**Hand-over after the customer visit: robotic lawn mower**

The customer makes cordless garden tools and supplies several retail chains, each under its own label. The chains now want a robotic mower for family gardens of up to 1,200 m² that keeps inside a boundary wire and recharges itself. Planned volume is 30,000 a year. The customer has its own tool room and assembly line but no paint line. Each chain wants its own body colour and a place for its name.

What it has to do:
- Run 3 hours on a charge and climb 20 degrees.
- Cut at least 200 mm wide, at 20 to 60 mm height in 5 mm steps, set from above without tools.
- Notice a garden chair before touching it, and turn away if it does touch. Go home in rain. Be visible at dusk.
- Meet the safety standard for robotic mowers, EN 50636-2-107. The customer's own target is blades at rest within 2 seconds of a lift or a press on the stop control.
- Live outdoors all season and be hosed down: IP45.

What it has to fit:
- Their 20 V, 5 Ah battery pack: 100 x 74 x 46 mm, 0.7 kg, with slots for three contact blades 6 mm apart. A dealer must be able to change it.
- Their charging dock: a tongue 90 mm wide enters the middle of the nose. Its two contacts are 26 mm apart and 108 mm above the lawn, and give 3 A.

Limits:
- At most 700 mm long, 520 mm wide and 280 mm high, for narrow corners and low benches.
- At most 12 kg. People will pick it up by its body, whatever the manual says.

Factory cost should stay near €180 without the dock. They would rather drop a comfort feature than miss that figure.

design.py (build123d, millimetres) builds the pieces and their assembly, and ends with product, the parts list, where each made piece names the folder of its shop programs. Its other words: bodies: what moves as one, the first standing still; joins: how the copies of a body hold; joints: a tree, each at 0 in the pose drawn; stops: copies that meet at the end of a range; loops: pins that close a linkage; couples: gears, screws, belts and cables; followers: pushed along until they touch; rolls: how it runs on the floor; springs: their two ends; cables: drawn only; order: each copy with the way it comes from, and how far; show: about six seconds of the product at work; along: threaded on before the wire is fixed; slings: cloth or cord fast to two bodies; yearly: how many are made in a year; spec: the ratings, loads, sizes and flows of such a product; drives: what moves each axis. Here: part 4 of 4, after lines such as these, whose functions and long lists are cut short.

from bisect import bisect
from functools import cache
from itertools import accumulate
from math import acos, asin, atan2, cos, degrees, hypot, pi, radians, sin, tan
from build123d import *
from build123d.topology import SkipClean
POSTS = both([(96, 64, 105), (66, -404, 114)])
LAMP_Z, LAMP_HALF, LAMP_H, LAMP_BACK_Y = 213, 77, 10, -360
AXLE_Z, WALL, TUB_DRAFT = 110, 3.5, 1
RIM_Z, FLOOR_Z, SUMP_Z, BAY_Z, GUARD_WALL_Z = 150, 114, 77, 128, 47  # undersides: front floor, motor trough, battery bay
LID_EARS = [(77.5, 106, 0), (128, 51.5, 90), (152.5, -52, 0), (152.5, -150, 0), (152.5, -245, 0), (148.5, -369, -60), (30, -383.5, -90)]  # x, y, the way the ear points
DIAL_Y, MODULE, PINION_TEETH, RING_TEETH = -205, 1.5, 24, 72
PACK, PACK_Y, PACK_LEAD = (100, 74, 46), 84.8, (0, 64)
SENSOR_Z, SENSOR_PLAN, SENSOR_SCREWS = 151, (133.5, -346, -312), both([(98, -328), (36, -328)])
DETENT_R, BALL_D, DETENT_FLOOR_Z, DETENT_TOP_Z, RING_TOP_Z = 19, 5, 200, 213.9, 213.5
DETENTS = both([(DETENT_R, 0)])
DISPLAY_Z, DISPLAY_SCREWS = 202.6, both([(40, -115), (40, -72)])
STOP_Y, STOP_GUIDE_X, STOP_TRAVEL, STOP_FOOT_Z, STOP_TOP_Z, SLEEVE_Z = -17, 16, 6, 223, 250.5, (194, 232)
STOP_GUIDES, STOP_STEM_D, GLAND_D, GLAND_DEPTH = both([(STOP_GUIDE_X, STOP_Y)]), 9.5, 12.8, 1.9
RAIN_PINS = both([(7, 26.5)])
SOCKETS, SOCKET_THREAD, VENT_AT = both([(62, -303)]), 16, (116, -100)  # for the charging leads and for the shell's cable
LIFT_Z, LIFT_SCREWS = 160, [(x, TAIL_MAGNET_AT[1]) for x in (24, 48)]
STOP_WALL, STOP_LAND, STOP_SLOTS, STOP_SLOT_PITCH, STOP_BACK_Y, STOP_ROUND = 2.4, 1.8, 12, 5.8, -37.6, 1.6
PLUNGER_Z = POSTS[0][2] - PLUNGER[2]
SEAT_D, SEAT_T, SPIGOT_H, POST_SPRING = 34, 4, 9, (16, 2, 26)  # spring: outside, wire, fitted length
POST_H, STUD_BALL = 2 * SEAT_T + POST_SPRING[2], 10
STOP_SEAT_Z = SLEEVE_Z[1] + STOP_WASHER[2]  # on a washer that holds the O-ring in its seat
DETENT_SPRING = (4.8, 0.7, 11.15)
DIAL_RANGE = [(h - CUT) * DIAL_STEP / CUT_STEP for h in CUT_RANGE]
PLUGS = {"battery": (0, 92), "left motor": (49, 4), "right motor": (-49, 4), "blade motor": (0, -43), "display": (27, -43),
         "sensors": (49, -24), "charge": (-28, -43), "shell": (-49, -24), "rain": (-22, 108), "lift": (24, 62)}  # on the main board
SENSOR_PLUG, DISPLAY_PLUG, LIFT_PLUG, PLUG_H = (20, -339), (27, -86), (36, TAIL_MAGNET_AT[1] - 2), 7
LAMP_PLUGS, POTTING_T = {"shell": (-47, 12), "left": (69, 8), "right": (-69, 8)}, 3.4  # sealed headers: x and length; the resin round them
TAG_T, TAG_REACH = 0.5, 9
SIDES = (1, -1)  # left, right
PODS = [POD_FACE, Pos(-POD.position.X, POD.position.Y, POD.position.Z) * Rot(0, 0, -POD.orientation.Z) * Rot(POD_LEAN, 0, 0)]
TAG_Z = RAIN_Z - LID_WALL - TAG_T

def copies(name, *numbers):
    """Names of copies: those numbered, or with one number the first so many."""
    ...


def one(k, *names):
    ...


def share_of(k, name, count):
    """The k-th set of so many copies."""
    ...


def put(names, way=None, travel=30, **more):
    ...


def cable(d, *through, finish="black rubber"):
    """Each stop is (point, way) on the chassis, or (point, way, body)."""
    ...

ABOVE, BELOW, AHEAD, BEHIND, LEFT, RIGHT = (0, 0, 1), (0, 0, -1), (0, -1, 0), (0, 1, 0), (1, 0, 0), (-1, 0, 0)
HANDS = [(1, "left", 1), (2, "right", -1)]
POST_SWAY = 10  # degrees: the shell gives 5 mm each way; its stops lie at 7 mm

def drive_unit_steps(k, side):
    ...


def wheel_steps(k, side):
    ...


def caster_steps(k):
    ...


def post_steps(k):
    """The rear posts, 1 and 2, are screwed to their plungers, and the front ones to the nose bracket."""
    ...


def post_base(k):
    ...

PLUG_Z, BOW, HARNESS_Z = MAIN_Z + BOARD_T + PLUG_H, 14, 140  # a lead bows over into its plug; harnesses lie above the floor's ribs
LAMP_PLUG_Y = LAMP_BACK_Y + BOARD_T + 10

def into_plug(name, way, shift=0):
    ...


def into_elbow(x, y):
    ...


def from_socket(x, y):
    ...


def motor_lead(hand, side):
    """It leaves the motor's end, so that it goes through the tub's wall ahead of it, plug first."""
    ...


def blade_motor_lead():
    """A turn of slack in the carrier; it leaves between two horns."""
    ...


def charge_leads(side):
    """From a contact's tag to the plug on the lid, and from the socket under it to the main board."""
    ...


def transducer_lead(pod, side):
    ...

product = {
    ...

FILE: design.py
    "followers": [{"joint": "deck", "between": ["Motor carrier-1", "Height cam-1"], "toward": -1},
                  *[{"joint": f"detent {k}", "between": [f"Detent ball-{k}", "Height dial-1"], "toward": 1} for k in (1, 2)]],
    "springs": [*[{"copy": f"Stop spring-{k}", "from": ["chassis", [x, y, STOP_SEAT_Z]], "to": ["stop", [x, y, STOP_TOP_Z - STOP_WALL]]} for k, (x, y) in enumerate(STOP_GUIDES, 1)],
                *[{"copy": f"Detent spring-{k}", "from": ["chassis", [x, DIAL_Y, DETENT_FLOOR_Z]], "to": [f"detent {k}", [x, DIAL_Y, DETENT_FLOOR_Z + DETENT_SPRING[2]]]} for k, (x, y) in enumerate(DETENTS, 1)],
                *[{"copy": f"Plunger spring-{k}", "from": [f"plunger {k}", [x, y, PLUNGER_Z]], "to": ["chassis", [x, y, z - WALL]]} for k, (x, y, z) in enumerate(POSTS[:2], 1)],
                *[{"copy": f"Post spring-{k}", "from": [post_base(k), [x, y, z + SEAT_T]], "to": [f"post {k}", [x, y, z + POST_H - SEAT_T]]} for k, (x, y, z) in enumerate(POSTS, 1)]],
    # rubber bellows, which fold and never come taut
    "slings": [["Deck bellows-1", "chassis", "deck"], *[[f"Post bellows-{k}", post_base(k), f"post {k}"] for k in (1, 2, 3, 4)]],
    "rolls": {"along": list(AHEAD), "wheels": [*[[f"{hand} wheel", f"Drive wheel-{k}", f"Tread ring-{k}"] for k, hand, side in HANDS], *[[f"{hand} roller", *share_of(k, "Roller half", 2)] for k, hand, side in HANDS]]},
    # A gearmotor gives 3.3 N m at 30 rpm; a slope of 20 degrees asks 2.5 of each, and 2.8 while speeding up. The blade motor gives 0.25 N m at 2,300 rpm.
    "drives": [*[{"joint": f"{hand} wheel", "by": one(k, "Gearmotor", "Gearmotor shaft"), "rated": 3, "peak": 5, "speed": 180} for k, hand, side in HANDS],
               {"joint": "disc", "by": one(1, "Blade motor", "Blade motor shaft"), "rated": 0.2, "peak": 0.5, "speed": 2300 * 6}],
    # Rails: +20V from the battery through a 12 A fuse and a main transistor (1.5 A mean, 10 A peak). The power key turns that on, and the processor holds it; off, only leakage flows.
    #   A capacitor at its gate lets the rail rise softly, so the key is held for half a second; after a reset it keeps the gate drivers fed until the disc is braked.
    #   The dock feeds the rail with 3 A through the contacts, a 4 A fuse, a switch and a diode; 75 ohms across the switch start the processor and wake a pack that has cut off.
    #   +12V, 0.1 A (78L12): gate drivers, ultrasonic bursts.  +5V, 1 A (TPS5430): motor Hall sensors, relays, headlight, buzzer.  +3V3, 0.5 A (AMS1117): processor, radio, sensors, display.
    # Wheel motors, 1.6 A peak: a DRV8313 each (2.5 A); phases, Hall sensors and brake in one lead to a 10-way plug. Stopped, off or flat, the resting contacts of a relay short each motor's windings:
    #   that slows it to a creep on the steepest slope, and its brake holds it there. A transistor on the relays' line feeds both brake coils, so the brakes close when the relays drop.
    # Blade motor, 7 A peak: six MOSFETs on three IR2104; phases and Hall sensors in one lead, with a loop for the deck's travel.
    # Stop button: the magnet in its yoke holds two Hall switches on the display board. If either lets go, the display lead breaks or the processor resets, a flip-flop falls and stays down
    #   until it is armed anew; without the processor it shorts the blade motor's windings, cuts both wheel drivers and drops the relays.
    # Lift: a Hall switch at each caster (sensor board) and a Hall sensor under the tail's magnet (lift board: 44 mT, 24 at a bump, 8 lifted; the blades stop under 15).
    # Wire coils and bump sensors: sensor board, sensor lead, processor's converters. Tilt sensor: on the main board. Rain electrodes: two leads.
    # Headlight (switched and fused on the high side) and both transducers (1:5 transformers, 120 Vpp; echoes amplified 1,000 times): a socket in the lid, the shell's cable to the potted
    #   lamp board, and a lead from there to each pod.
    "cables": [
        cable(4.5, ((*PACK_LEAD, BAY_Z + WALL + 1), ABOVE), *into_plug("battery", BEHIND), finish="red rubber"),
        *[motor_lead(hand, side) for k, hand, side in HANDS],
        blade_motor_lead(),
        # the leads of lid and shell have loops, so that each can be lifted off and then unplugged
        cable(3.5, ((*DISPLAY_PLUG, DISPLAY_Z - 6), BELOW), ((48, -80, 180), (1, 0.6, 0)), ((66, -40, 180), BEHIND), ((48, 12, 180), RIGHT), ((31, -22, 177), (0, -1, -0.3)), ((*PLUGS["display"], PLUG_Z), BELOW)),
        cable(4, ((*SENSOR_PLUG, SENSOR_Z - 6), BELOW), ((SENSOR_PLUG[0], SENSOR_PLUG[1] + 13, 132), BEHIND), ((32, -275, 139), (1, 1.4, 0)), ((66, -215, HARNESS_Z), BEHIND), ((66, -100, HARNESS_Z), BEHIND), *into_plug("sensors", BEHIND)[1:]),
        cable(3.5, ((LIFT_PLUG[0], LIFT_PLUG[1] - 5, LIFT_Z - 3), AHEAD), ((42, 45, 157), AHEAD), ((46, -8, 168), AHEAD), ((36, -18, 169), RIGHT), ((26, -6, 168), BEHIND), *into_plug("lift", BEHIND)[1:]),
        *[lead for side in SIDES for lead in charge_leads(side)],
        cable(4.5, ((LAMP_PLUGS["shell"][0], LAMP_PLUG_Y, LAMP_Z), BEHIND, "shell"), ((-40, -328, 201), (0.4, 0.2, -1), "shell"), ((-38, -340, 178), (-0.2, -1, -0.4)), ((-64, -361, 173), RIGHT), ((-116, -335, 172), (-0.7, 1, 0)),
              ((-130, -255, 172), BEHIND), ((-114, -205, 172), LEFT), ((-98, -250, 173), AHEAD), ((-96, -320, 186), (0, -1, 0.3)), ((-79, -346, 194), LEFT), into_elbow(*SOCKETS[1])),
        cable(4.5, *from_socket(*SOCKETS[1]), ((-74, -225, HARNESS_Z), BEHIND), ((-74, -100, HARNESS_Z), BEHIND), *into_plug("shell", BEHIND)[1:]),
        *[transducer_lead(pod, side) for pod, side in zip(PODS, SIDES)],
        *[cable(1.6, ((x + side * (TAG_REACH - 1), y, TAG_Z), BELOW), ((side * 13 - 10, 21 + side * 2, 200), (-1, -0.4, -0.6)), ((side * 1.2 - 32, 0, 192), AHEAD), ((side * 1.2 - 34, -40, 180), BELOW),
                 ((side * 1.2 - 24, 20, 160), BEHIND), *into_plug("rain", BEHIND, side)[1:])
          for (x, y), side in zip(RAIN_PINS, SIDES)],
    ],
    "order": [
        put("Tub-1"),
        *[step for k, hand, side in HANDS for step in drive_unit_steps(k, side)],
        put("Deck bellows-1", ABOVE, 80), put("Deck guide-1", ABOVE, 60), put(copies("Guide screw", 4), ABOVE), put("Height cam-1", ABOVE, 70),
        {"group": "cutting unit", "steps": [put(one(1, "Blade motor", "Blade motor shaft")), put("Key-1", LEFT, 10), put("Motor gasket-1", BELOW, 40), put("Motor carrier-1", BELOW, 110), put("Spindle seal-1", BELOW)]},
        put("@cutting unit", ABOVE, 135), put("Ring gear-1", ABOVE), put("Blade guard-1", BELOW, 50), put(copies("Motor screw", 4), BELOW),
        *[step for k in (1, 2) for step in caster_steps(k)],
        {"group": "connector", "steps": [put(["Battery connector-1", *copies("Connector blade", 3)]), put("Connector O-ring-1", ABOVE)]},
        put("@connector", BELOW, 60), put(copies("Connector screw", 2), BELOW, 60), put(["Main board-1", "Sensor board-1"], ABOVE), put(copies("Board screw", 10), ABOVE),
        {"group": "nose", "steps": [put("Nose bracket-1"), put(copies("Charging contact", 2), ABOVE), put(copies("Contact tag", 2), ABOVE), put(copies("Contact screw", 2), ABOVE), *post_steps(3), *post_steps(4)]},
        *[{"group": f"rear post {k}", "steps": [put(f"Post bracket-{k}"), *post_steps(k)]} for k in (1, 2)],
        put("@nose", BELOW, 60), put("@rear post 1", BELOW, 110), put("@rear post 2", BELOW, 110), put(copies("Bracket screw", 8), BELOW),
        {"group": "yoke", "steps": [put("Stop yoke-1"), put("Stop magnet-1", ABOVE)]},
        {"group": "lid", "steps": [
            put("Lid-1"), put("Keypad overlay-1", ABOVE), put("Display window-1", ABOVE),
            *[put(copies(name, 2), ABOVE) for name in ("Stop O-ring", "Stop washer", "Stop spring")], put("Stop button-1", ABOVE, 60),
            put("Display board-1", BELOW, 70), put(copies("Display screw", 4), BELOW), put("@yoke", BELOW), put(copies("Stop screw", 2), BELOW), put("Lift board-1", BELOW), put(copies("Lift board screw", 2), BELOW),
            put(copies("Electrode washer", 2), ABOVE), put(copies("Rain electrode", 2), ABOVE), put(copies("Solder tag", 2), BELOW), put(copies("Electrode nut", 2), BELOW),
            put(["Charge socket-1", "Shell socket-1"], BELOW), put(copies("Socket nut", 2), ABOVE), put("Vent plug-1", ABOVE), put("Gland nut-1", BELOW),
            put("Dial pinion-1", BELOW, 85), put("Dial O-ring-1", ABOVE), put("Scale plate-1", ABOVE), put(copies("Plate screw", 2), ABOVE),
            put(copies("Detent spring", 2), ABOVE), put(copies("Detent ball", 2), ABOVE), put("Height dial-1", ABOVE), put("Dial screw-1", ABOVE), put("Dial cap-1", ABOVE)]},
        # the lid goes on with the dial at the lowest cut, where the cam has come to rest
        put("Perimeter seal-1", ABOVE, 50), put("@lid", ABOVE, 50), put(copies("Lid screw", 2 * len(LID_EARS)), ABOVE), put(["Charge plug-1", "Shell plug-1"], ABOVE),
        put("Disc hub-1", BELOW), put("Hub washer-1", BELOW), put("Hub screw-1", BELOW),
        {"group": "disc", "steps": [put("Blade disc-1"), put(copies("Blade insert", 3), ABOVE)]}, put("@disc", BELOW), put(copies("Disc screw", 3), BELOW),
        *[step for k, hand, side in HANDS for step in wheel_steps(k, side)],
        {"group": "headlight", "steps": [put("Headlight lens-1"), put("Lamp board-1", BEHIND), put(copies("Lamp screw", 2), BEHIND), put("Lamp potting-1", in_place="poured")]},
        {"group": "surround", "steps": [put("Surround-1"), put("@headlight", path=[[0, 15, 0], [0, 0, -50]]), put("Shell magnet-1", BELOW)]},
        {"group": "skirt", "steps": [put("Skirt-1"), put("Shell magnet-2", ABOVE, 75)]},
        {"group": "shell", "steps": [
            put("Top cover-1"), *[put(f"Transducer sleeve-{k}", Plane(p).z_dir, 20) for k, p in enumerate(PODS, 1)], *[put(f"Transducer-{k}", Plane(p).z_dir, 20) for k, p in enumerate(PODS, 1)],
            put(copies("Post socket", 4), BELOW), put("@surround", BELOW, 110), put("@skirt", BELOW, 120), put("Rear insert-1", ABOVE), put("Rear panel-1", BELOW, 170), put(copies("Shell screw", 20), BELOW, 15)]},
        put("@shell", ABOVE, 210), *[put(f"Socket clip-{k}", path=[[side * 40, 0, 0], [0, 0, -160]]) for k, hand, side in HANDS],
        *[put(f"Socket clip-{k + 2}", path=[[0, -25, 0], [0, 0, -5], [-side * 36, 0, 0], [0, 0, -27], [0, -70, 0]]) for k, hand, side in HANDS],  # through the nose slot
        put(copies("Blade", 3), BELOW), put(copies("Blade screw", 3), BELOW),
        put("Battery pad-1", BELOW, 55), put("Battery-1", BELOW, 55),
        {"group": "hatch", "steps": [put("Battery hatch-1"), put("Hatch gasket-1", ABOVE), put(copies("Hatch O-ring", 4), ABOVE)]}, put("@hatch", BELOW, 50), put(copies("Hatch screw", 4), BELOW, 60),
    ],
    "show": [{"move": {"dial": DIAL_RANGE[0]}, "light": True, "seconds": 1.2}, {"move": {"roll": 600, "disc": -2160}, "seconds": 3, "steady": True},
             {"move": {"post 1": -POST_SWAY}, "seconds": 0.3}, {"move": {"post 1": 0, "roll": 400, "disc": -2880, "left caster": 180, "right caster": 180}, "seconds": 1.2},
             {"move": {"stop": -STOP_TRAVEL}, "seconds": 0.3}],
    "spec": {"grams": 10800, "size": [630, 464, 251], "volts": 20, "watts": 30, "ip": 45, "run_hours": 3},
}
